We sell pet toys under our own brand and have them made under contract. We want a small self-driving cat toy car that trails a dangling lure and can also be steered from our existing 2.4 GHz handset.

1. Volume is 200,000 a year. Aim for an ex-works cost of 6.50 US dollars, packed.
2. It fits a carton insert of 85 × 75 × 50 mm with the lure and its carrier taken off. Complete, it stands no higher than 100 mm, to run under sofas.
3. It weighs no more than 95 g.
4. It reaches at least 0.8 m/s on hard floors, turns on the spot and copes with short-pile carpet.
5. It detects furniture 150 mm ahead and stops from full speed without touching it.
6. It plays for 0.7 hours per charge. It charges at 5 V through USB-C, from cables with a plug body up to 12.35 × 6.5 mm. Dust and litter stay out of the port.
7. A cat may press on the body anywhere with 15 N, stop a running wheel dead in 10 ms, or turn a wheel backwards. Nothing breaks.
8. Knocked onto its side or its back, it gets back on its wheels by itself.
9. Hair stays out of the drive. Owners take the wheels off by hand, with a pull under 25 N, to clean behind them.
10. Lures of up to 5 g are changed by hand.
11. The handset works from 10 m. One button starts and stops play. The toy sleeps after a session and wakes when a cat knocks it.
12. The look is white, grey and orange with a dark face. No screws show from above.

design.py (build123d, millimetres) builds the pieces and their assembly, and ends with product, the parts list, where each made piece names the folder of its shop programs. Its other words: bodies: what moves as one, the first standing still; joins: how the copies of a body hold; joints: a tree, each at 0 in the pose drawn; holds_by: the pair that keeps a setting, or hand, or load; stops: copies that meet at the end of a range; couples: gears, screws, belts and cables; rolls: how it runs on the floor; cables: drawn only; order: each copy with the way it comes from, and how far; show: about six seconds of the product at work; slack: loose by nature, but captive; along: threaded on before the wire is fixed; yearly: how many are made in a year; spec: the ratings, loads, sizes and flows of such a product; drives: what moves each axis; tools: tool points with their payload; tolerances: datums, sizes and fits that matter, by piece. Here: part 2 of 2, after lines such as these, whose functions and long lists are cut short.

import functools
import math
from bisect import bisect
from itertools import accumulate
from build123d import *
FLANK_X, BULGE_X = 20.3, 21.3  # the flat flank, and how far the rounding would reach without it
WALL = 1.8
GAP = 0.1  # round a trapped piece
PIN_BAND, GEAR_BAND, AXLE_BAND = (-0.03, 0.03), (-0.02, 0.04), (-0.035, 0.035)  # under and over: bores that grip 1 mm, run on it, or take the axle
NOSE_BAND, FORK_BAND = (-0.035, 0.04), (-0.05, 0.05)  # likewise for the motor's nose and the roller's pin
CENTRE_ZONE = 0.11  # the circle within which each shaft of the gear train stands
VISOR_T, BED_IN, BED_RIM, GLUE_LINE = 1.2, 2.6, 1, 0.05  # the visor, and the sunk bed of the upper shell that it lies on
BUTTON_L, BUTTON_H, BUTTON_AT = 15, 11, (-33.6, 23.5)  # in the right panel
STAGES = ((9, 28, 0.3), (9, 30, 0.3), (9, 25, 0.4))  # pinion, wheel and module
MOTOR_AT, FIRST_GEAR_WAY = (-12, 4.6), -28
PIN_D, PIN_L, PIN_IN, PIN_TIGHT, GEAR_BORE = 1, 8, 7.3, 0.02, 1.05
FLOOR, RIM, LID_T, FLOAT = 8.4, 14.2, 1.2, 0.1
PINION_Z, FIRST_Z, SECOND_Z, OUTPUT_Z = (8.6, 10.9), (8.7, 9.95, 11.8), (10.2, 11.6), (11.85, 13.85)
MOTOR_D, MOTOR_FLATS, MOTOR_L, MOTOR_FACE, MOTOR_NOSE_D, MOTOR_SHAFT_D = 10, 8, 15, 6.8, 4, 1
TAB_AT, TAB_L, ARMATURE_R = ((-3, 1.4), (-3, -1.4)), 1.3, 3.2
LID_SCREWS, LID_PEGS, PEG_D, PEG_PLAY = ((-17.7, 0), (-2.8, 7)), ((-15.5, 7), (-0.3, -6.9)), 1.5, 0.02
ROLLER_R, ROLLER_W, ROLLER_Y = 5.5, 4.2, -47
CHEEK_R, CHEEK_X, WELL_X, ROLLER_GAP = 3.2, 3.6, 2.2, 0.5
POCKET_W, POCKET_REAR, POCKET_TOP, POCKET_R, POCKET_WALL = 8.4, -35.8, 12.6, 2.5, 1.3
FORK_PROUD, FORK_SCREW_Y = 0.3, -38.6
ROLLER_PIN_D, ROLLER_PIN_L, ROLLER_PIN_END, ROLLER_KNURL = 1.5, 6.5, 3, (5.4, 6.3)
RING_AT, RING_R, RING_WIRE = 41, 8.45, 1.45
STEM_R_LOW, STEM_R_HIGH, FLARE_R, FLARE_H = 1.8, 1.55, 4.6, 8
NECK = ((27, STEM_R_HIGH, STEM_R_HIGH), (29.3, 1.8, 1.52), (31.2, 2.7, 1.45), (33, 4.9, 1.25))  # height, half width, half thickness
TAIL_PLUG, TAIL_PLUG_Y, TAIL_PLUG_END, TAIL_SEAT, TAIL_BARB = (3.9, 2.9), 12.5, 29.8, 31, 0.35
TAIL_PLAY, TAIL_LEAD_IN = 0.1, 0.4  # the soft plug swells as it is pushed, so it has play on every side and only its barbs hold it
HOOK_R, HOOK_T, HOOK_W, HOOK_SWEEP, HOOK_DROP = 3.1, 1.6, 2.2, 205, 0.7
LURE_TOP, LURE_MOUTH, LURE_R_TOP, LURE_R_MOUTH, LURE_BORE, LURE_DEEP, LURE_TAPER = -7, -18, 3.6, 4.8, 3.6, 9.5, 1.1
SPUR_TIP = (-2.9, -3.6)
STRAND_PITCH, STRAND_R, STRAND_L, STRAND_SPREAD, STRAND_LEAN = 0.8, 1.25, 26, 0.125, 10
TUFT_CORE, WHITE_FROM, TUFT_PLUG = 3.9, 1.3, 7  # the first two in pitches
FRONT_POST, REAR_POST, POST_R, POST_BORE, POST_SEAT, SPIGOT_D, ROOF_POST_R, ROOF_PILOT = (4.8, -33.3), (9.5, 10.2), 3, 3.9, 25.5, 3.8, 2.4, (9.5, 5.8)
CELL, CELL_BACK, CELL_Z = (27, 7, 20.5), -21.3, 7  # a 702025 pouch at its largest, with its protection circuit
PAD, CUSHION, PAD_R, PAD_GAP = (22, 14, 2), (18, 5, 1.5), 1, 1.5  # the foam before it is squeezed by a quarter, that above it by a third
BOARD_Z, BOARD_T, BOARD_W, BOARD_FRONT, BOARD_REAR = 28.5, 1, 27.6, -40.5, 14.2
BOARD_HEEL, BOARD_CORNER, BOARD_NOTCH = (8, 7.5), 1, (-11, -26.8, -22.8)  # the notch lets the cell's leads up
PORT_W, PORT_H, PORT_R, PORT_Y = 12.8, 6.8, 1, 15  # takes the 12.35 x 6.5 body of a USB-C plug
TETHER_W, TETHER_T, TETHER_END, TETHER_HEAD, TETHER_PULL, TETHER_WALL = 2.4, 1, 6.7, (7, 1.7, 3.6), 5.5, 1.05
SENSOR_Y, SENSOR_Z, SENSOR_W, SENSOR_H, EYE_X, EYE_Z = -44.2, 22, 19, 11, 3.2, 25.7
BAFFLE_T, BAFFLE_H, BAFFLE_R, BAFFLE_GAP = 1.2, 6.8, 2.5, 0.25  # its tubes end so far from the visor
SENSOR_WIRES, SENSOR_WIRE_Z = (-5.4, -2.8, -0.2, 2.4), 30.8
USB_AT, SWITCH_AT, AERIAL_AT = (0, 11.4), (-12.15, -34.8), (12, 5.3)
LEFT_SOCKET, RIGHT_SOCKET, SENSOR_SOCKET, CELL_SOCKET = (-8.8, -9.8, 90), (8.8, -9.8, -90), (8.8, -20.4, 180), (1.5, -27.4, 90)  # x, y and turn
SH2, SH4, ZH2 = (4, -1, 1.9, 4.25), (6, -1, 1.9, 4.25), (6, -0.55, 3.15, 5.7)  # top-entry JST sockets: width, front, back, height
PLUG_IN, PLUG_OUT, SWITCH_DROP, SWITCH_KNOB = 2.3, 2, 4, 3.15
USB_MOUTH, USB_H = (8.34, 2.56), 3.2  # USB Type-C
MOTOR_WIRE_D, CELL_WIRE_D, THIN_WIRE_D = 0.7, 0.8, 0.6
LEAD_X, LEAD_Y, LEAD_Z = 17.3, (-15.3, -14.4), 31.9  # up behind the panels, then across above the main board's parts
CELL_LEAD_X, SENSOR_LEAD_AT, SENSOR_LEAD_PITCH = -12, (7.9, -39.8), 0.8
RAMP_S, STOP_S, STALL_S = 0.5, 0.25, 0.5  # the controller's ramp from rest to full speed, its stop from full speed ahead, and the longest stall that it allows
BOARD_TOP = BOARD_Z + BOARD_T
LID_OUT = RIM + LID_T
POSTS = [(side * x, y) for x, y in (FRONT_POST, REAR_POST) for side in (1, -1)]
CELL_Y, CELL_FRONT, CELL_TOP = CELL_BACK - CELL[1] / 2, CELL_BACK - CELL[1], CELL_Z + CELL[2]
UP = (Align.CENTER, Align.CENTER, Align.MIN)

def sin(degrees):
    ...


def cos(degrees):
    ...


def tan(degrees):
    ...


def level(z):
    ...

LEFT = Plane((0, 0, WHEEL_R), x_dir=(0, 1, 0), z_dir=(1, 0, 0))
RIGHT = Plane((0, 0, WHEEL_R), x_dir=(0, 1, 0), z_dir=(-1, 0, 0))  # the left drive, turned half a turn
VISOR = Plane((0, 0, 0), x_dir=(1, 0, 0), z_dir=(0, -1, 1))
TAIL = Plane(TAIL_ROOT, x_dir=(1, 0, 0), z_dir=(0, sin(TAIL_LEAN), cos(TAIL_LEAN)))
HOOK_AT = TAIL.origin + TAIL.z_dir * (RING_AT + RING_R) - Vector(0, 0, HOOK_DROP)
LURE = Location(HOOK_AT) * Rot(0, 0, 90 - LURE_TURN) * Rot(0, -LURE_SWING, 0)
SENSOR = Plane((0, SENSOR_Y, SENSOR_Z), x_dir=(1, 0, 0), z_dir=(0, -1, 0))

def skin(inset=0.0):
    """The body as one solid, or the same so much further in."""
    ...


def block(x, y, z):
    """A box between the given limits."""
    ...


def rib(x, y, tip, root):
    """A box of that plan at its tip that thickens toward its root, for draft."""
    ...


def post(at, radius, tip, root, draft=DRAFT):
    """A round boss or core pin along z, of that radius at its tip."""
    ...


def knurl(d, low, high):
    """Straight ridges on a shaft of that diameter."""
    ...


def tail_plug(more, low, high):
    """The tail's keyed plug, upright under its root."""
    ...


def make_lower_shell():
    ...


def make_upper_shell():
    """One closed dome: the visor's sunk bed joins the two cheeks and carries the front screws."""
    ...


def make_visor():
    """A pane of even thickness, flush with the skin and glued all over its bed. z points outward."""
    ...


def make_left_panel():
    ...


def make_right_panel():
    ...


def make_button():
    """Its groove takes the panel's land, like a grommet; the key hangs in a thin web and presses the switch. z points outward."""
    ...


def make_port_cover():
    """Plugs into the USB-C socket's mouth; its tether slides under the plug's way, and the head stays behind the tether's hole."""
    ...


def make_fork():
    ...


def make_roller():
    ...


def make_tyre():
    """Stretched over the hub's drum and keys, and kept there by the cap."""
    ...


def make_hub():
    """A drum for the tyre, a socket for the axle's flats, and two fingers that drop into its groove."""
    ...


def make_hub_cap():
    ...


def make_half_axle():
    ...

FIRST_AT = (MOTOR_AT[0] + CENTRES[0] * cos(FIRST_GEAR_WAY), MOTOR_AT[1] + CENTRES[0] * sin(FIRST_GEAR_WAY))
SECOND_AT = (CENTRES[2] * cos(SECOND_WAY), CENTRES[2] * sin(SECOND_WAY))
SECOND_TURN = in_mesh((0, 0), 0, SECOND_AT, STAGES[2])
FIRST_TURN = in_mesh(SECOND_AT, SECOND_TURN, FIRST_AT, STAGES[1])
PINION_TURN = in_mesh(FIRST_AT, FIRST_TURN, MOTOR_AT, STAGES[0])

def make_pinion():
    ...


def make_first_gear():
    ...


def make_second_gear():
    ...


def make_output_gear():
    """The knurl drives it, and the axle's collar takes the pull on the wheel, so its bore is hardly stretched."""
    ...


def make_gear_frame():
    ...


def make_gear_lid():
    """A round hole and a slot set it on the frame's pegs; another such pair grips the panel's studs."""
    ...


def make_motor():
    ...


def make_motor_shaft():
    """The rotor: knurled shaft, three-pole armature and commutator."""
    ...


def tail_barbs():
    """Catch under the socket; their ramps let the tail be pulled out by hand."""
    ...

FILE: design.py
@functools.cache
def make_tail():
    with BuildPart() as part:
        with BuildSketch(Plane.XZ):
            with BuildLine():
                flare = ThreePointArc((FLARE_R, -1.8), (2.5, 2.6), (STEM_R_LOW, FLARE_H))
                Polyline(flare @ 1, (STEM_R_HIGH, NECK[0][0]), (0, NECK[0][0]), (0, -4), (FLARE_R, -4), flare @ 0)
            make_face()
        revolve(axis=Axis.Z)
        add(TAIL.to_local_coords(skin()), mode=Mode.SUBTRACT)
        plug = tail_plug(-TAIL_PLAY, TAIL_PLUG_END, 42)
        add(TAIL.to_local_coords(plug.solid().chamfer(TAIL_LEAD_IN, None, plug.faces().sort_by(Axis.Z)[0].edges()) & skin(-0.15)))
        add(TAIL.to_local_coords(tail_barbs()))
        for z, wide, thick in NECK:
            with BuildSketch(level(z)):
                Ellipse(wide, thick)
        loft()
        with Locations(Location((0, 0, RING_AT), (90, 0, 0))):
            Torus(RING_R, RING_WIRE)
    return part.part


def lure_bore():
    return post((0, 0), LURE_BORE - LURE_TAPER, LURE_MOUTH + LURE_DEEP, LURE_MOUTH - 12, math.degrees(math.atan(LURE_TAPER / LURE_DEEP)))


@functools.cache
def make_lure_cap():
    with BuildPart() as part:
        with Locations((0, 0, LURE_MOUTH)):
            Cone(LURE_R_MOUTH, LURE_R_TOP, LURE_TOP - LURE_MOUTH, align=UP)
        fillet(part.edges().filter_by(GeomType.CIRCLE), 0.4)
        with BuildSketch(Plane.XZ):
            with BuildLine():
                CenterArc((0, 0), HOOK_R, 0, HOOK_SWEEP)
                Line((HOOK_R, 0), (HOOK_R - 0.1, LURE_TOP - 2))
            trace(line_width=HOOK_T)
            Polygon((-LURE_R_TOP - 0.1, LURE_TOP - 2), (-1, LURE_TOP - 2), (-1, LURE_TOP), (SPUR_TIP[0] + 0.8, SPUR_TIP[1] - 0.6), SPUR_TIP, align=None)
        extrude(amount=HOOK_W / 2, both=True)
        add(lure_bore(), mode=Mode.SUBTRACT)
    return part.part


def tuft(white):
    """Feather barbs bound into a plug, dense at the root and parting toward their tips; white at the back, orange in front."""
    def barb(u, v):
        """Root and way of the barb that stands u and v pitches from the middle."""
        return Vector(u * STRAND_PITCH, v * STRAND_PITCH, LURE_MOUTH), Vector(math.tan(math.radians(STRAND_LEAN)) + u * STRAND_SPREAD, v * STRAND_SPREAD, -1)

    rim = [barb(TUFT_CORE * cos(a), TUFT_CORE * sin(a)) for a in range(15, 360, 30)]
    root, way = barb(WHITE_FROM, 0)
    with BuildPart() as part:
        with Locations((0, 0, LURE_MOUTH)):
            Cone(LURE_BORE - 0.04, LURE_BORE - 0.04 - LURE_TAPER * TUFT_PLUG / LURE_DEEP, TUFT_PLUG, align=UP)
        add(Solid.make_loft([Wire([Edge.make_spline([a + b * t for a, b in rim], periodic=True, parameters=list(range(13)))]) for t in (0, 0.62 * STRAND_L)], ruled=True))
        split(bisect_by=Plane(root, z_dir=Vector(0, -1, 0).cross(way)), keep=Keep.TOP if white else Keep.BOTTOM)
        strands = []
        for row, place in ((i, j) for i in (range(4) if white else range(-6, 0)) for j in range(-5, 6)):
            u, v = WHITE_FROM + row + 0.5, place + row % 2 / 2
            if math.hypot(u, v) < TUFT_CORE + 0.25:
                at, toward = barb(u, v)
                length = STRAND_L - 2 + (3 * row + 2 * place) % 5
                edge = Wire.make_polygon([(0, 0, 1), (0.3, 0, 1), (STRAND_R, 0, 0.74 * length), (0.2, 0, length), (0, 0, length)])
                strands.append(Plane(at, z_dir=toward).location * Solid.revolve(Face(edge), 360, Axis.Z))
        add(strands)
    return part.part


# ---------------------------------------------------------------- electrics
def main_board_outline():
    half, (notch_x, notch_front, notch_back) = BOARD_W / 2, BOARD_NOTCH
    left = [(half - BOARD_CORNER, BOARD_FRONT), (half, BOARD_FRONT + BOARD_CORNER), (half, BOARD_HEEL[1]), (half - 1.2, BOARD_REAR - 2.2), (BOARD_HEEL[0] + 2, BOARD_REAR - 0.8), (BOARD_HEEL[0] - 2, BOARD_REAR)]
    right = [(-x, y) for x, y in left[::-1]]
    notch = [(-half, notch_back), (notch_x - 0.6, notch_back), (notch_x, notch_back - 0.6), (notch_x, notch_front + 0.6), (notch_x - 0.6, notch_front), (-half, notch_front)]
    return left + right[:4] + notch + right[4:]


def make_main_board():
    with BuildPart() as part:
        with BuildSketch():
            Polygon(*main_board_outline(), align=None)
            with Locations(*POSTS):
                Circle(SPIGOT_D / 2 + GAP, mode=Mode.SUBTRACT)
        extrude(amount=BOARD_T, dir=(0, 0, 1))
    return part.part


def make_sensor_board():
    with BuildPart() as part:
        Box(SENSOR_W, SENSOR_H, BOARD_T, align=(Align.CENTER, Align.MIN, Align.MIN))
    return part.part


@functools.cache
def make_baffle():
    """Two tubes reach up to the visor, so that no light gets from the emitter to the receiver inside the car."""
    eyes, reach = [(side * EYE_X, EYE_Z - SENSOR_Z) for side in (1, -1)], 10
    with BuildPart() as part:
        add([post(at, BAFFLE_R, reach, BAFFLE_T / 2) for at in eyes])
        add(rib((-0.9, 0.9), (eyes[0][1] - 1.3, eyes[0][1] + 1.3), reach, BAFFLE_T / 2))
        add(SENSOR.offset(BOARD_T).to_local_coords(skin(VISOR_T + BAFFLE_GAP)), mode=Mode.INTERSECT)
        Box(SENSOR_W, BAFFLE_H, BAFFLE_T, align=(Align.CENTER, Align.MIN, Align.MIN))
        add([post(at, 1.55, 0, reach + 1) for at in eyes], mode=Mode.SUBTRACT)
        with Locations(*eyes):
            Cylinder(2, 1.05, align=UP, mode=Mode.SUBTRACT)
    return part.part


def make_eye():
    """A 3 mm leaded lamp or phototransistor."""
    with BuildPart() as part:
        Cylinder(1.9, 1, align=UP)
        Cylinder(1.5, 5.3, align=UP)
        fillet(part.faces().sort_by(Axis.Z)[-1].edges(), 1.4)
    return part.part


def make_cell():
    with BuildPart() as part:
        Box(*CELL, align=UP)
        fillet(part.edges(), 1.5)
    return part.part


def foam(size):
    with BuildPart() as part:
        Box(*size, align=UP)
        fillet(part.edges().filter_by(Axis.Z), PAD_R)
    return part.part


def make_cell_pad():
    """Takes the cell's weight in a crash, and gives as it swells."""
    return foam(PAD)


def make_cell_cushion():
    """Holds the cell down, and off the main board."""
    return foam(CUSHION)


def make_usb_socket():
    """USB-C receptacle, mouth 8.34 x 2.56, toward -y."""
    with BuildPart() as part:
        with BuildSketch(Plane.XZ), Locations((0, USB_H / 2)):
            RectangleRounded(8.94, USB_H, 1.3)
        extrude(amount=3.4, both=True)
        with BuildSketch(Plane.XZ.offset(3.4)), Locations((0, USB_H / 2)):
            RectangleRounded(*USB_MOUTH, 1.2)
        extrude(amount=-6.2, mode=Mode.SUBTRACT)
        add(block((-3.35, 3.35), (-1.7, 3), (1.25, 1.95)))
    return part.part


def make_switch():
    """A right-angle tact switch, knob toward -y."""
    with BuildPart() as part:
        add(block((-3.65, 3.65), (-2.55, 4), (0, 7.3)))
        with BuildSketch(Plane.XZ), Locations((0, SWITCH_DROP)):
            Circle(1.7)
        extrude(amount=SWITCH_KNOB)
    return part.part


def plug_nose(size, more=0.0):
    wide, front, back, high = size
    half, z = wide / 2 - 0.5 + more, (high - PLUG_IN, high)
    return block((-half, half), (front + 0.5, back - 0.5), z).fuse(block((-0.4, 0.4), (front + 0.5, back - 0.2), z))


def make_socket(size):
    """A keyed top-entry socket."""
    wide, front, back, high = size
    with BuildPart() as part:
        add(block((-wide / 2, wide / 2), (front, back), (0, high)))
        add(plug_nose(size, -0.02), mode=Mode.SUBTRACT)
    return part.part


def make_plug(size):
    wide, front, back, high = size
    with BuildPart() as part:
        add(plug_nose(size))
        add(block((-wide / 2, wide / 2), (front + 0.1, back - 0.1), (high, high + PLUG_OUT)))
    return part.part


def make_screw(length):
    """A 1.7 pan-head tapping screw with a cross recess."""
    with BuildPart() as part:
        with BuildSketch(Plane.XZ):
            Polygon((0, -length), (0.15, -length), (0.85, 1.36 - length), (0.85, 0), (1.6, 0), (1.6, 0.82), (1.1, 1.41), (0, 1.41), align=None)
        revolve(axis=Axis.Z)
        with Locations((0, 0, 0.6)), PolarLocations(0, 2, angular_range=180):
            Box(1.7, 0.35, 1, align=UP, mode=Mode.SUBTRACT)
    return part.part


def make_pin(d, length):
    with BuildPart() as part:
        Cylinder(d / 2, length, align=UP)
        chamfer(part.edges().filter_by(GeomType.CIRCLE), d / 10)
    return part.part


def make_roller_pin():
    with BuildPart() as part:
        add([make_pin(ROLLER_PIN_D, ROLLER_PIN_L), knurl(ROLLER_PIN_D, *ROLLER_KNURL)])
    return part.part


def on_board(at):
    return Location((at[0], at[1], BOARD_TOP), (0, 0, at[2]))


if __name__ == "__main__":
    sides = (LEFT.location, RIGHT.location)
    motor, motor_shaft, gear_pin, eye = make_motor(), make_motor_shaft(), make_pin(PIN_D, PIN_L), make_eye()
    short_screw, long_screw, motor_socket, motor_plug = make_screw(5), make_screw(8), make_socket(SH2), make_plug(SH2)
    assembly = Compound(children=[
        Location() * make_lower_shell(),  # Lower shell-1
        Location() * make_upper_shell(),  # Upper shell-1
        VISOR.location * make_visor(),  # Visor-1
        Location() * make_left_panel(),  # Left panel-1
        Location() * make_right_panel(),  # Right panel-1
        Plane((WALL - FLANK_X, *BUTTON_AT), x_dir=(0, -1, 0), z_dir=(-1, 0, 0)).location * make_button(),  # Button-1
        Location() * make_port_cover(),  # Port cover-1
        Location() * make_fork(),  # Fork-1
        Location((0, ROLLER_Y, ROLLER_R), (0, 90, 0)) * make_roller(),  # Roller-1
        Location((ROLLER_PIN_END, ROLLER_Y, ROLLER_R), (0, -90, 0)) * make_roller_pin(),  # Roller pin-1
        LEFT.location * make_gear_frame(),  # Gear frame-1
        *[side * make_gear_lid() for side in sides],  # Gear lid
        *[side * Pos(*MOTOR_AT) * motor for side in sides],  # Motor
        *[side * Pos(*MOTOR_AT) * motor_shaft for side in sides],  # Motor shaft
        *[side * Pos(*MOTOR_AT) * Rot(0, 0, PINION_TURN) * make_pinion() for side in sides],  # Pinion
        *[side * Pos(*FIRST_AT) * Rot(0, 0, FIRST_TURN) * make_first_gear() for side in sides],  # First gear
        *[side * Pos(*SECOND_AT) * Rot(0, 0, SECOND_TURN) * make_second_gear() for side in sides],  # Second gear
        *[side * make_output_gear() for side in sides],  # Output gear
        *[side * Pos(*at, PIN_IN) * gear_pin for side in sides for at in (FIRST_AT, SECOND_AT)],  # Gear pin
        *[side * make_half_axle() for side in sides],  # Half axle
        *[side * make_hub() for side in sides],  # Hub
        *[side * make_tyre() for side in sides],  # Tyre
        *[side * make_hub_cap() for side in sides],  # Hub cap
        *[side * Pos(*at, LID_OUT) * short_screw for side in sides for at in LID_SCREWS],  # Short screw
        Pos(0, FORK_SCREW_Y, POCKET_TOP + POCKET_WALL) * short_screw,  # Short screw-5
        *[Location((*at, POST_SEAT), (180, 0, 0)) * long_screw for at in POSTS],  # Shell screw
        Pos(0, CELL_Y, CELL_Z) * make_cell(),  # Cell-1
        Location((0, CELL_FRONT - PAD_GAP, CELL_Z + CELL[2] / 2), (-90, 0, 0)) * make_cell_pad(),  # Cell pad-1
        Pos(0, CELL_Y, BOARD_Z - CUSHION[2]) * make_cell_cushion(),  # Cell cushion-1
        Pos(0, 0, BOARD_Z) * make_main_board(),  # Main board-1
        Location((*USB_AT, BOARD_Z), (180, 0, 0)) * make_usb_socket(),  # USB socket-1
        Location((*SWITCH_AT, BOARD_Z), (180, 0, -90)) * make_switch(),  # Switch-1
        *[on_board(at) * motor_socket for at in (LEFT_SOCKET, RIGHT_SOCKET)],  # Motor socket
        *[on_board(at) * motor_plug for at in (LEFT_SOCKET, RIGHT_SOCKET)],  # Motor plug
        on_board(SENSOR_SOCKET) * make_socket(SH4),  # Sensor socket-1
        on_board(SENSOR_SOCKET) * make_plug(SH4),  # Sensor plug-1
        on_board(CELL_SOCKET) * make_socket(ZH2),  # Cell socket-1
        on_board(CELL_SOCKET) * make_plug(ZH2),  # Cell plug-1
        SENSOR.location * make_sensor_board(),  # Sensor board-1
        SENSOR.location * Pos(EYE_X, EYE_Z - SENSOR_Z, BOARD_T) * eye,  # Infrared emitter-1
        SENSOR.location * Pos(-EYE_X, EYE_Z - SENSOR_Z, BOARD_T) * eye,  # Infrared receiver-1
        SENSOR.location * Pos(0, 0, BOARD_T) * make_baffle(),  # Baffle-1
        TAIL.location * make_tail(),  # Tail-1
        LURE * make_lure_cap(),  # Lure cap-1
        LURE * tuft(white=False),  # Orange feathers-1
        LURE * tuft(white=True),  # White feathers-1
    ])

FORWARD, ABOVE, BELOW = (0, -1, 0), (0, 0, 1), (0, 0, -1)
SIDES = ((1, "left", LEFT, (1, 0, 0)), (2, "right", RIGHT, (-1, 0, 0)))
ON_BOARD = ["USB socket-1", "Switch-1", "Motor socket-1", "Motor socket-2", "Sensor socket-1", "Cell socket-1"]
EYES = ["Infrared emitter-1", "Infrared receiver-1"]


def back(way):
    return [-v for v in way]


def put(copies, way, travel):
    return {"put": [copies] if isinstance(copies, str) else copies, "from": list(way), "travel": travel}


def bore(at, band, **more):
    """A bore that is held to that band; at lies on its axis."""
    return {"at": list(at), "size": list(band), **more}


def lead(d, colour, *corners):
    """A wire along straight runs, bent at three diameters round each corner."""
    corners = [Vector(at) for at in corners]
    ways = [(b - a).normalized() for a, b in zip(corners, corners[1:])]
    points = [(corners[0], ways[0])]
    for at, before, after in zip(corners[1:], ways, ways[1:]):
        run = 3 * d * tan(before.get_angle(after) / 2)
        points += [(at - before * run, before), (at + after * run, after)]
    points.append((corners[-1], ways[-1]))
    return {"d": d, "finish": f"{colour} plastic", "through": [["body", [round(v, 2) for v in at], [round(v, 3) for v in way]] for at, way in points]}


def into_plug(socket, size, along, d, side):
    """The last corners of a lead, which arches over from that side and goes down into the plug, so far along its row of pins."""
    end = (on_board(socket) * Pos(along, (size[1] + size[2]) / 2, size[3] + PLUG_OUT)).position
    over = end + Vector(0, 0, 3 * d + 0.2)
    return over + Vector(side) * (6 * d + 0.3), over, end


def motor_lead(plane, socket, k):
    """From a tab on the motor's back, out through the opposite lid's notch, up behind the panel, and past the plug into it."""
    tab = plane.from_local_coords((MOTOR_AT[0] + TAB_AT[k][0], MOTOR_AT[1] + TAB_AT[k][1], MOTOR_FACE - MOTOR_L - TAB_L))
    out = -plane.z_dir.X
    arch = into_plug(socket, SH2, out * (0.5 - k), MOTOR_WIRE_D, (-out, 0, 0))
    return tab, (out * LEAD_X, LEAD_Y[k], tab.Z), (out * LEAD_X, LEAD_Y[k], LEAD_Z), (arch[0].X, LEAD_Y[k], LEAD_Z), *arch


def cell_lead(k):
    """From the cell's protection circuit, up through the board's notch, and round the back of the socket into the plug."""
    y, arch = CELL_Y + k - 0.5, into_plug(CELL_SOCKET, ZH2, 1.5 * (k - 0.5), CELL_WIRE_D, (1, 0, 0))
    return (CELL_LEAD_X, y, CELL_TOP), (CELL_LEAD_X, y, LEAD_Z), (arch[0].X, y + 3 + k / 2, LEAD_Z), *arch


def sensor_lead(k):
    """From the sensor board, round the left front screw's boss, and into the plug."""
    x, y = SENSOR_LEAD_AT[0] + k * SENSOR_LEAD_PITCH, SENSOR_LEAD_AT[1] - k * SENSOR_LEAD_PITCH
    arch = into_plug(SENSOR_SOCKET, SH4, 1.5 - k, THIN_WIRE_D, FORWARD)
    return (SENSOR_WIRES[k], SENSOR_Y, SENSOR_WIRE_Z), (SENSOR_WIRES[k], y, SENSOR_WIRE_Z), (x, y, LEAD_Z), (x, arch[0].Y, LEAD_Z), *arch


WHITE, GREY, ORANGE = "#f2f1ee plastic", "#8f9092 plastic", "#f2501e plastic"
product = {
    "name": "Interactive cat toy car",
    "yearly": 200000,
    "pieces": {
        "Lower shell": {"folder": "lower_shell", "material": "ABS", "finish": WHITE},
        # Its white is a light-diffusing one, which passes the status lamp's glow
        "Upper shell": {"folder": "upper_shell", "material": "ABS", "finish": WHITE},
        "Visor": {"folder": "visor", "material": "PC", "finish": "#0a0b0e plastic"},
        "Left panel": {"folder": "left_panel", "material": "ABS", "finish": GREY},
        "Right panel": {"folder": "right_panel", "material": "ABS", "finish": GREY},
        "Button": {"folder": "button", "material": "silicone", "finish": ORANGE},
        "Port cover": {"folder": "port_cover", "material": "silicone", "finish": WHITE},
        "Fork": {"folder": "fork", "material": "ABS", "finish": GREY},
        "Roller": {"folder": "roller", "material": "acetal (POM)", "finish": GREY},
        "Gear frame": {"folder": "gear_frame", "material": "acetal (POM)", "finish": "#d8d8d2 plastic"},
        "Gear lid": {"folder": "gear_lid", "material": "acetal (POM)", "finish": "#d8d8d2 plastic"},
        "Pinion": {"folder": "pinion", "material": "PA6", "finish": "#e8dcb0 plastic"},
        "First gear": {"folder": "first_gear", "material": "PA6", "finish": "#e8dcb0 plastic"},
        "Second gear": {"folder": "second_gear", "material": "PA6", "finish": "#e8dcb0 plastic"},
        "Output gear": {"folder": "output_gear", "material": "acetal (POM)", "finish": "#f4eed8 plastic"},
        "Half axle": {"folder": "half_axle", "material": "cold-heading steel C10C", "finish": "steel"},
        "Hub": {"folder": "hub", "material": "ABS", "finish": WHITE},

        "Tyre": {"folder": "tyre", "material": "silicone", "finish": ORANGE},
        "Hub cap": {"folder": "hub_cap", "material": "ABS", "finish": WHITE},
        "Cell pad": {"folder": "cell_pad", "material": "foam", "finish": "black foam"},
        "Cell cushion": {"folder": "cell_cushion", "material": "foam", "finish": "black foam"},
        "Main board": {"folder": "main_board", "material": "FR4", "finish": "green plastic"},
        "Sensor board": {"folder": "sensor_board", "material": "FR4", "finish": "green plastic"},
        "Baffle": {"folder": "baffle", "material": "ABS", "finish": "black plastic"},
        "Tail": {"folder": "tail", "material": "TPU", "finish": GREY},
        "Lure cap": {"folder": "lure_cap", "material": "PA6", "finish": GREY},
        "Roller pin": {"bought": "steel pin 1.5 x 6.5, knurled at one end", "material": "steel", "finish": "steel", "grams": 0.08},
        "Gear pin": {"bought": "ISO2338 1x8"},
        "Short screw": {"bought": "TAPPING 1.7x5"},
        "Shell screw": {"bought": "TAPPING 1.7x8"},
        "Motor": {"bought": "brushed DC motor M20, 3.7 V 0.7 A at stall, 14000 rpm, knurled shaft", "material": "steel", "finish": "zinc steel", "grams": 3.4},
        "Motor shaft": {"bought": "brushed DC motor M20, 3.7 V 0.7 A at stall, 14000 rpm, knurled shaft", "material": "steel", "finish": "copper", "grams": 1.6},
        "Cell": {"bought": "lithium polymer pouch cell 702025, 3.7 V 300 mAh 5C, with protection circuit and PTC thermistor", "finish": "aluminium", "grams": 7},
        "USB socket": {"bought": "USB-C receptacle USB4125, 5 V 3 A", "finish": "steel", "grams": 0.6},
        "Switch": {"bought": "right-angle tact switch PTS645VL31, 12 V 50 mA", "finish": "black plastic", "grams": 0.5},
        "Motor socket": {"bought": "JST SH socket BM02B, 1 A", "finish": "#efe6cf plastic", "grams": 0.1},
        "Motor plug": {"bought": "JST SH plug SHR-02, 1 A", "finish": "white plastic", "grams": 0.1},
        "Sensor socket": {"bought": "JST SH socket BM04B, 1 A", "finish": "#efe6cf plastic", "grams": 0.1},
        "Sensor plug": {"bought": "JST SH plug SHR-04, 1 A", "finish": "white plastic", "grams": 0.1},
        "Cell socket": {"bought": "JST ZH socket B2B-ZR-SM4, 2 A", "finish": "#efe6cf plastic", "grams": 0.2},
        "Cell plug": {"bought": "JST ZH plug ZHR-2, 2 A", "finish": "white plastic", "grams": 0.1},
        "Infrared emitter": {"bought": "infrared LED 3 mm, 940 nm, 1.2 V 60 mA", "finish": "clear", "grams": 0.1},
        "Infrared receiver": {"bought": "phototransistor 3 mm SFH309", "finish": "black plastic", "grams": 0.1},
        "Orange feathers": {"bought": "bound tuft of dyed feather, orange", "material": "felt", "finish": ORANGE, "grams": 0.4},
        "White feathers": {"bought": "bound tuft of feather, white", "material": "felt", "finish": WHITE, "grams": 0.2},
    },
    # The knurls' grip and the depth of each mesh depend on these bores
    "tolerances": {
        "Gear frame": {"features": [
            bore((u, side * v, side * z), band, position=CENTRE_ZONE) for side in (1, -1) for (u, v), z, band in (
                (MOTOR_AT, (MOTOR_FACE + FLOOR) / 2, NOSE_BAND), (FIRST_AT, FLOOR, PIN_BAND), (SECOND_AT, FLOOR, PIN_BAND), ((0, 0), MOTOR_FACE, AXLE_BAND))]},
        "Gear lid": {"features": [bore((0, 0, LID_OUT), AXLE_BAND, position=CENTRE_ZONE)]},
        "Pinion": {"features": [bore((0, 0, sum(PINION_Z) / 2), PIN_BAND)]},
        "First gear": {"features": [bore((0, 0, FIRST_Z[1]), GEAR_BAND)]},
        "Second gear": {"features": [bore((0, 0, SECOND_Z[1]), GEAR_BAND)]},
        "Output gear": {"features": [bore((0, 0, OUTPUT_Z[0]), AXLE_BAND)]},
        "Fork": {"features": [bore((side * (WELL_X + ROLLER_PIN_END) / 2, ROLLER_Y, ROLLER_R), FORK_BAND) for side in (1, -1)]},
    },
    "bodies": {
        "body": ["Lower shell-1"],
        **{f"{side} wheel": [f"{piece}-{n}" for piece in ("Half axle", "Output gear", "Hub", "Tyre", "Hub cap")] for n, side, _, _ in SIDES},
        **{f"{side} second gear": [f"Second gear-{n}"] for n, side, _, _ in SIDES},
        **{f"{side} first gear": [f"First gear-{n}"] for n, side, _, _ in SIDES},
        **{f"{side} rotor": [f"Motor shaft-{n}", f"Pinion-{n}"] for n, side, _, _ in SIDES},
        "roller": ["Roller-1"],
        "port cover": ["Port cover-1"],
        "lure": ["Lure cap-1", "Orange feathers-1", "White feathers-1"],
    },
    # The snaps of wheels and tail are detents, which let go at a firm pull; the tyres are stretched on, and the plugs hold by friction locks
    "joins": [
        *([f"{a}-{n}", f"{b}-{n}", how] for n in (1, 2) for a, b, how in (
            ("Pinion", "Motor shaft", "press"), ("Output gear", "Half axle", "press"), ("Hub", "Half axle", "snap"), ("Tyre", "Hub", "press"), ("Hub cap", "Hub", "glue"), ("Motor plug", "Motor socket", "press"))),
        *([part, "Main board-1", "solder"] for part in ON_BOARD),
        *([part, "Sensor board-1", "solder"] for part in EYES),
        ["Sensor plug-1", "Sensor socket-1", "press"], ["Cell plug-1", "Cell socket-1", "press"],
        ["Roller pin-1", "Fork-1", "press"], ["Button-1", "Right panel-1", "snap"], ["Tail-1", "Upper shell-1", "snap"],
        *([f"Gear pin-{n}", "Gear frame-1", "press"] for n in (1, 2, 3, 4)),
        ["Left panel-1", "Gear lid-1", "press"], ["Right panel-1", "Gear lid-2", "press"], ["Visor-1", "Upper shell-1", "glue"],
        ["Cell pad-1", "Lower shell-1", "glue"], ["Cell cushion-1", "Cell-1", "glue"],
        ["Orange feathers-1", "Lure cap-1", "glue"], ["White feathers-1", "Lure cap-1", "glue"],
    ],
    "joints": [
        *({"name": f"{side} {shaft}", "type": "hinge", "on": "body", "moves": f"{side} {shaft}", "at": list(plane.from_local_coords((*at, SECOND_Z[0]))), "axis": [1, 0, 0]}
          for _, side, plane, _ in SIDES for shaft, at in (("wheel", (0, 0)), ("second gear", SECOND_AT), ("first gear", FIRST_AT), ("rotor", MOTOR_AT))),
        {"name": "roller", "type": "hinge", "on": "body", "moves": "roller", "at": [0, ROLLER_Y, ROLLER_R], "axis": [1, 0, 0]},
        # The cover pulls straight out of the socket, then folds down on its tether
        {"name": "port cover", "type": "slide", "on": "body", "moves": "port cover", "at": [0, PORT_Y, BOARD_Z - USB_H / 2], "axis": [0, 1, 0], "range": [0, TETHER_PULL],
         "holds_by": ["Port cover-1", "USB socket-1"]},
        # An open hook that swings and slides on the tail's ring, and can be unhooked
        {"name": "lure", "type": "ball", "on": "body", "moves": "lure", "at": list(HOOK_AT), "axis": list(Plane(LURE).y_dir), "slack": True},
    ],
    "stops": [{"joint": "port cover", "at": TETHER_PULL, "between": ["Port cover-1", "Lower shell-1"]}],
    "couples": [
        {"follows": f"{side} {follows}", "drive": f"{side} {drive}", "ratio": -wheel / pinion, "between": [f"{small}-{n}", f"{large}-{n}"]}
        for n, side, _, _ in SIDES for follows, drive, small, large, (pinion, wheel, _) in (
            ("second gear", "wheel", "Second gear", "Output gear", STAGES[2]), ("first gear", "second gear", "First gear", "Second gear", STAGES[1]), ("rotor", "first gear", "Pinion", "First gear", STAGES[0]))
    ],
    # The motor gives 0.25 mN m running and 0.64 mN m at the bridge's 0.45 A limit, times 28.8, at 70 % efficiency; 14000 rpm gives 486 rpm and 0.92 m/s.
    # The controller ramps every start, and every stop from reverse, over RAMP_S from rest to full speed: 1.8 m/s2, a third of what lifts the nose.
    # Going ahead it brakes over STOP_S, which presses the nose down and stops the car within the obstacle sensor's range.
    # Only the burst with which the car rights itself is not ramped.
    "drives": [{"joint": f"{side} wheel", "by": [f"Motor-{n}", f"Motor shaft-{n}"], "rated": 0.005, "peak": 0.013, "speed": 2900, "ramp_s": RAMP_S, "stop_s": STOP_S, "stall_s": STALL_S, "brake": False}
               for n, side, _, _ in SIDES],
    "tools": [{"on": "Tail-1", "at": list(HOOK_AT), "payload_kg": 0.005}],
    "rolls": {"along": [0, -1, 0], "wheels": [["left wheel", "Tyre-1"], ["right wheel", "Tyre-2"], ["roller", "Roller-1"]]},
    # VBUS, 5 V 0.3 A: from the USB socket to the charger, which gives the cell 0.2 A.
    # The controller reads VBUS and the charger's status on two inputs, and holds the drives off while the cable is in.
    # VBAT, 3.7 V, 1 A peak: from the protected cell by its red and black leads to the H-bridge and the regulator.
    # +3V3, 90 mA peak: from the regulator to controller, radio, lamp and infrared pair.
    # Left motor: bridge A, limited to 0.45 A, two leads to the right-hand socket. Right motor: bridge B, likewise to the left-hand socket.
    # The controller reads both shunts and the bridge's fault line; after STALL_S at the limit it cuts both drives, backs off, and sleeps at the third stall in a row.
    # From the shunts, plus 90 mA for the electronics, it also reckons the cell's draw, and pauses between runs so that this averages no more than 385 mA over a session.
    # Infrared emitter: pulsed by a transistor on the sensor board; receiver: an analogue input; four leads to the sensor socket.
    # The button's switch and the vibration switch sit on the main board; at the button the controller puts the bridge to sleep, which cuts both drives.
    # The 2.4 GHz handset is a controller in a case of its own, and is left out; its receiver and aerial are in the car.
    "cables": [
        *(lead(MOTOR_WIRE_D, colour, *motor_lead(plane, socket, k)) for plane, socket in ((LEFT, LEFT_SOCKET), (RIGHT, RIGHT_SOCKET)) for k, colour in enumerate(("red", "blue"))),
        *(lead(CELL_WIRE_D, colour, *cell_lead(k)) for k, colour in enumerate(("red", "black"))),
        *(lead(THIN_WIRE_D, colour, *sensor_lead(k)) for k, colour in enumerate(("black", "yellow", "white", "red"))),
        lead(THIN_WIRE_D, "white", (*AERIAL_AT, BOARD_TOP), (*AERIAL_AT, 34), (0, -1, 40.5), (0, -13, 41)),  # quarter-wave aerial
    ],
    "order": [
        *({"group": f"{side} motor", "steps": [{"put": [f"Motor-{n}", f"Motor shaft-{n}"]}, put(f"Pinion-{n}", out, 5)]} for n, side, _, out in SIDES),
        *({"group": f"{side} axle", "steps": [{"put": [f"Half axle-{n}"]}, put(f"Output gear-{n}", out, 25)]} for n, side, _, out in SIDES),
        {"group": "button panel", "steps": [{"put": ["Right panel-1"]}, put("Button-1", (1, 0, 0), 8)]},
        {"group": "drive", "steps": [
            {"put": ["Gear frame-1"]},
            *(put(f"@{side} motor", back(out), 28) for _, side, _, out in SIDES),
            *(step for n, side, _, out in SIDES for step in (
                put([f"Gear pin-{2 * n - 1}", f"Gear pin-{2 * n}"], out, 10), put(f"First gear-{n}", out, 9), put(f"Second gear-{n}", out, 9), put(f"@{side} axle", out, 14),
                put(f"Gear lid-{n}", out, 25), put([f"Short screw-{2 * n - 1}", f"Short screw-{2 * n}"], out, 8))),
            put("Left panel-1", (1, 0, 0), 18), put("@button panel", (-1, 0, 0), 18)]},
        {"group": "roller and fork", "steps": [{"put": ["Fork-1"]}, put("Roller-1", BELOW, 12), put("Roller pin-1", (-1, 0, 0), 9)]},
        {"group": "sensor", "steps": [{"put": ["Sensor board-1"]}, put(EYES, FORWARD, 6), put("Baffle-1", FORWARD, 8)]},
        {"group": "board", "steps": [{"put": ["Main board-1"]}, put(ON_BOARD[:2], BELOW, 6), put(ON_BOARD[2:], ABOVE, 6), put("Port cover-1", back(FORWARD), 9)]},
        {"group": "roof", "steps": [{"put": ["Upper shell-1"]}, put("Visor-1", VISOR.z_dir, 12)]},
        *({"group": f"{side} tyre", "steps": [{"put": [f"Hub-{n}"]}, put(f"Tyre-{n}", out, 14), put(f"Hub cap-{n}", out, 6)]} for n, side, _, out in SIDES),
        {"group": "feather lure", "steps": [{"put": ["Lure cap-1"]}, *(put(f"{colour} feathers-1", back(Plane(LURE).z_dir), 9) for colour in ("Orange", "White"))]},
        {"put": ["Lower shell-1"]},
        put("@roller and fork", BELOW, 14), put("Short screw-5", ABOVE, 25),
        put("Cell pad-1", ABOVE, 22), put("@drive", ABOVE, 32), put("Cell-1", ABOVE, 30), put("Cell cushion-1", ABOVE, 10), put("@board", ABOVE, 18), put("@sensor", ABOVE, 16),
        *(put(plug, ABOVE, PLUG_IN + 2) for plug in ("Motor plug-1", "Motor plug-2", "Sensor plug-1", "Cell plug-1")),
        put("@roof", ABOVE, 22), put([f"Shell screw-{n}" for n in (1, 2, 3, 4)], BELOW, 34),
        *(put(f"@{side} tyre", out, 16) for _, side, _, out in SIDES),
        put("Tail-1", ABOVE, 12),
        put("@feather lure", Plane(LURE).x_dir * cos(40) + Plane(LURE).z_dir * sin(40), 9),
    ],
    "show": [
        {"light": True, "seconds": 0.4},
        {"move": {"roll": 170, "lure.turn": -12}, "seconds": 1.4},
        {"move": {"roll": 60, "lure.turn": 14}, "seconds": 1},
        {"move": {"roll": 240, "lure.turn": -10}, "seconds": 1.6},
        {"move": {"roll": 0, "lure.turn": 0}, "seconds": 1.6},
    ],
    "spec": {"grams": 95, "volts": 3.7, "run_hours": 0.7},
}
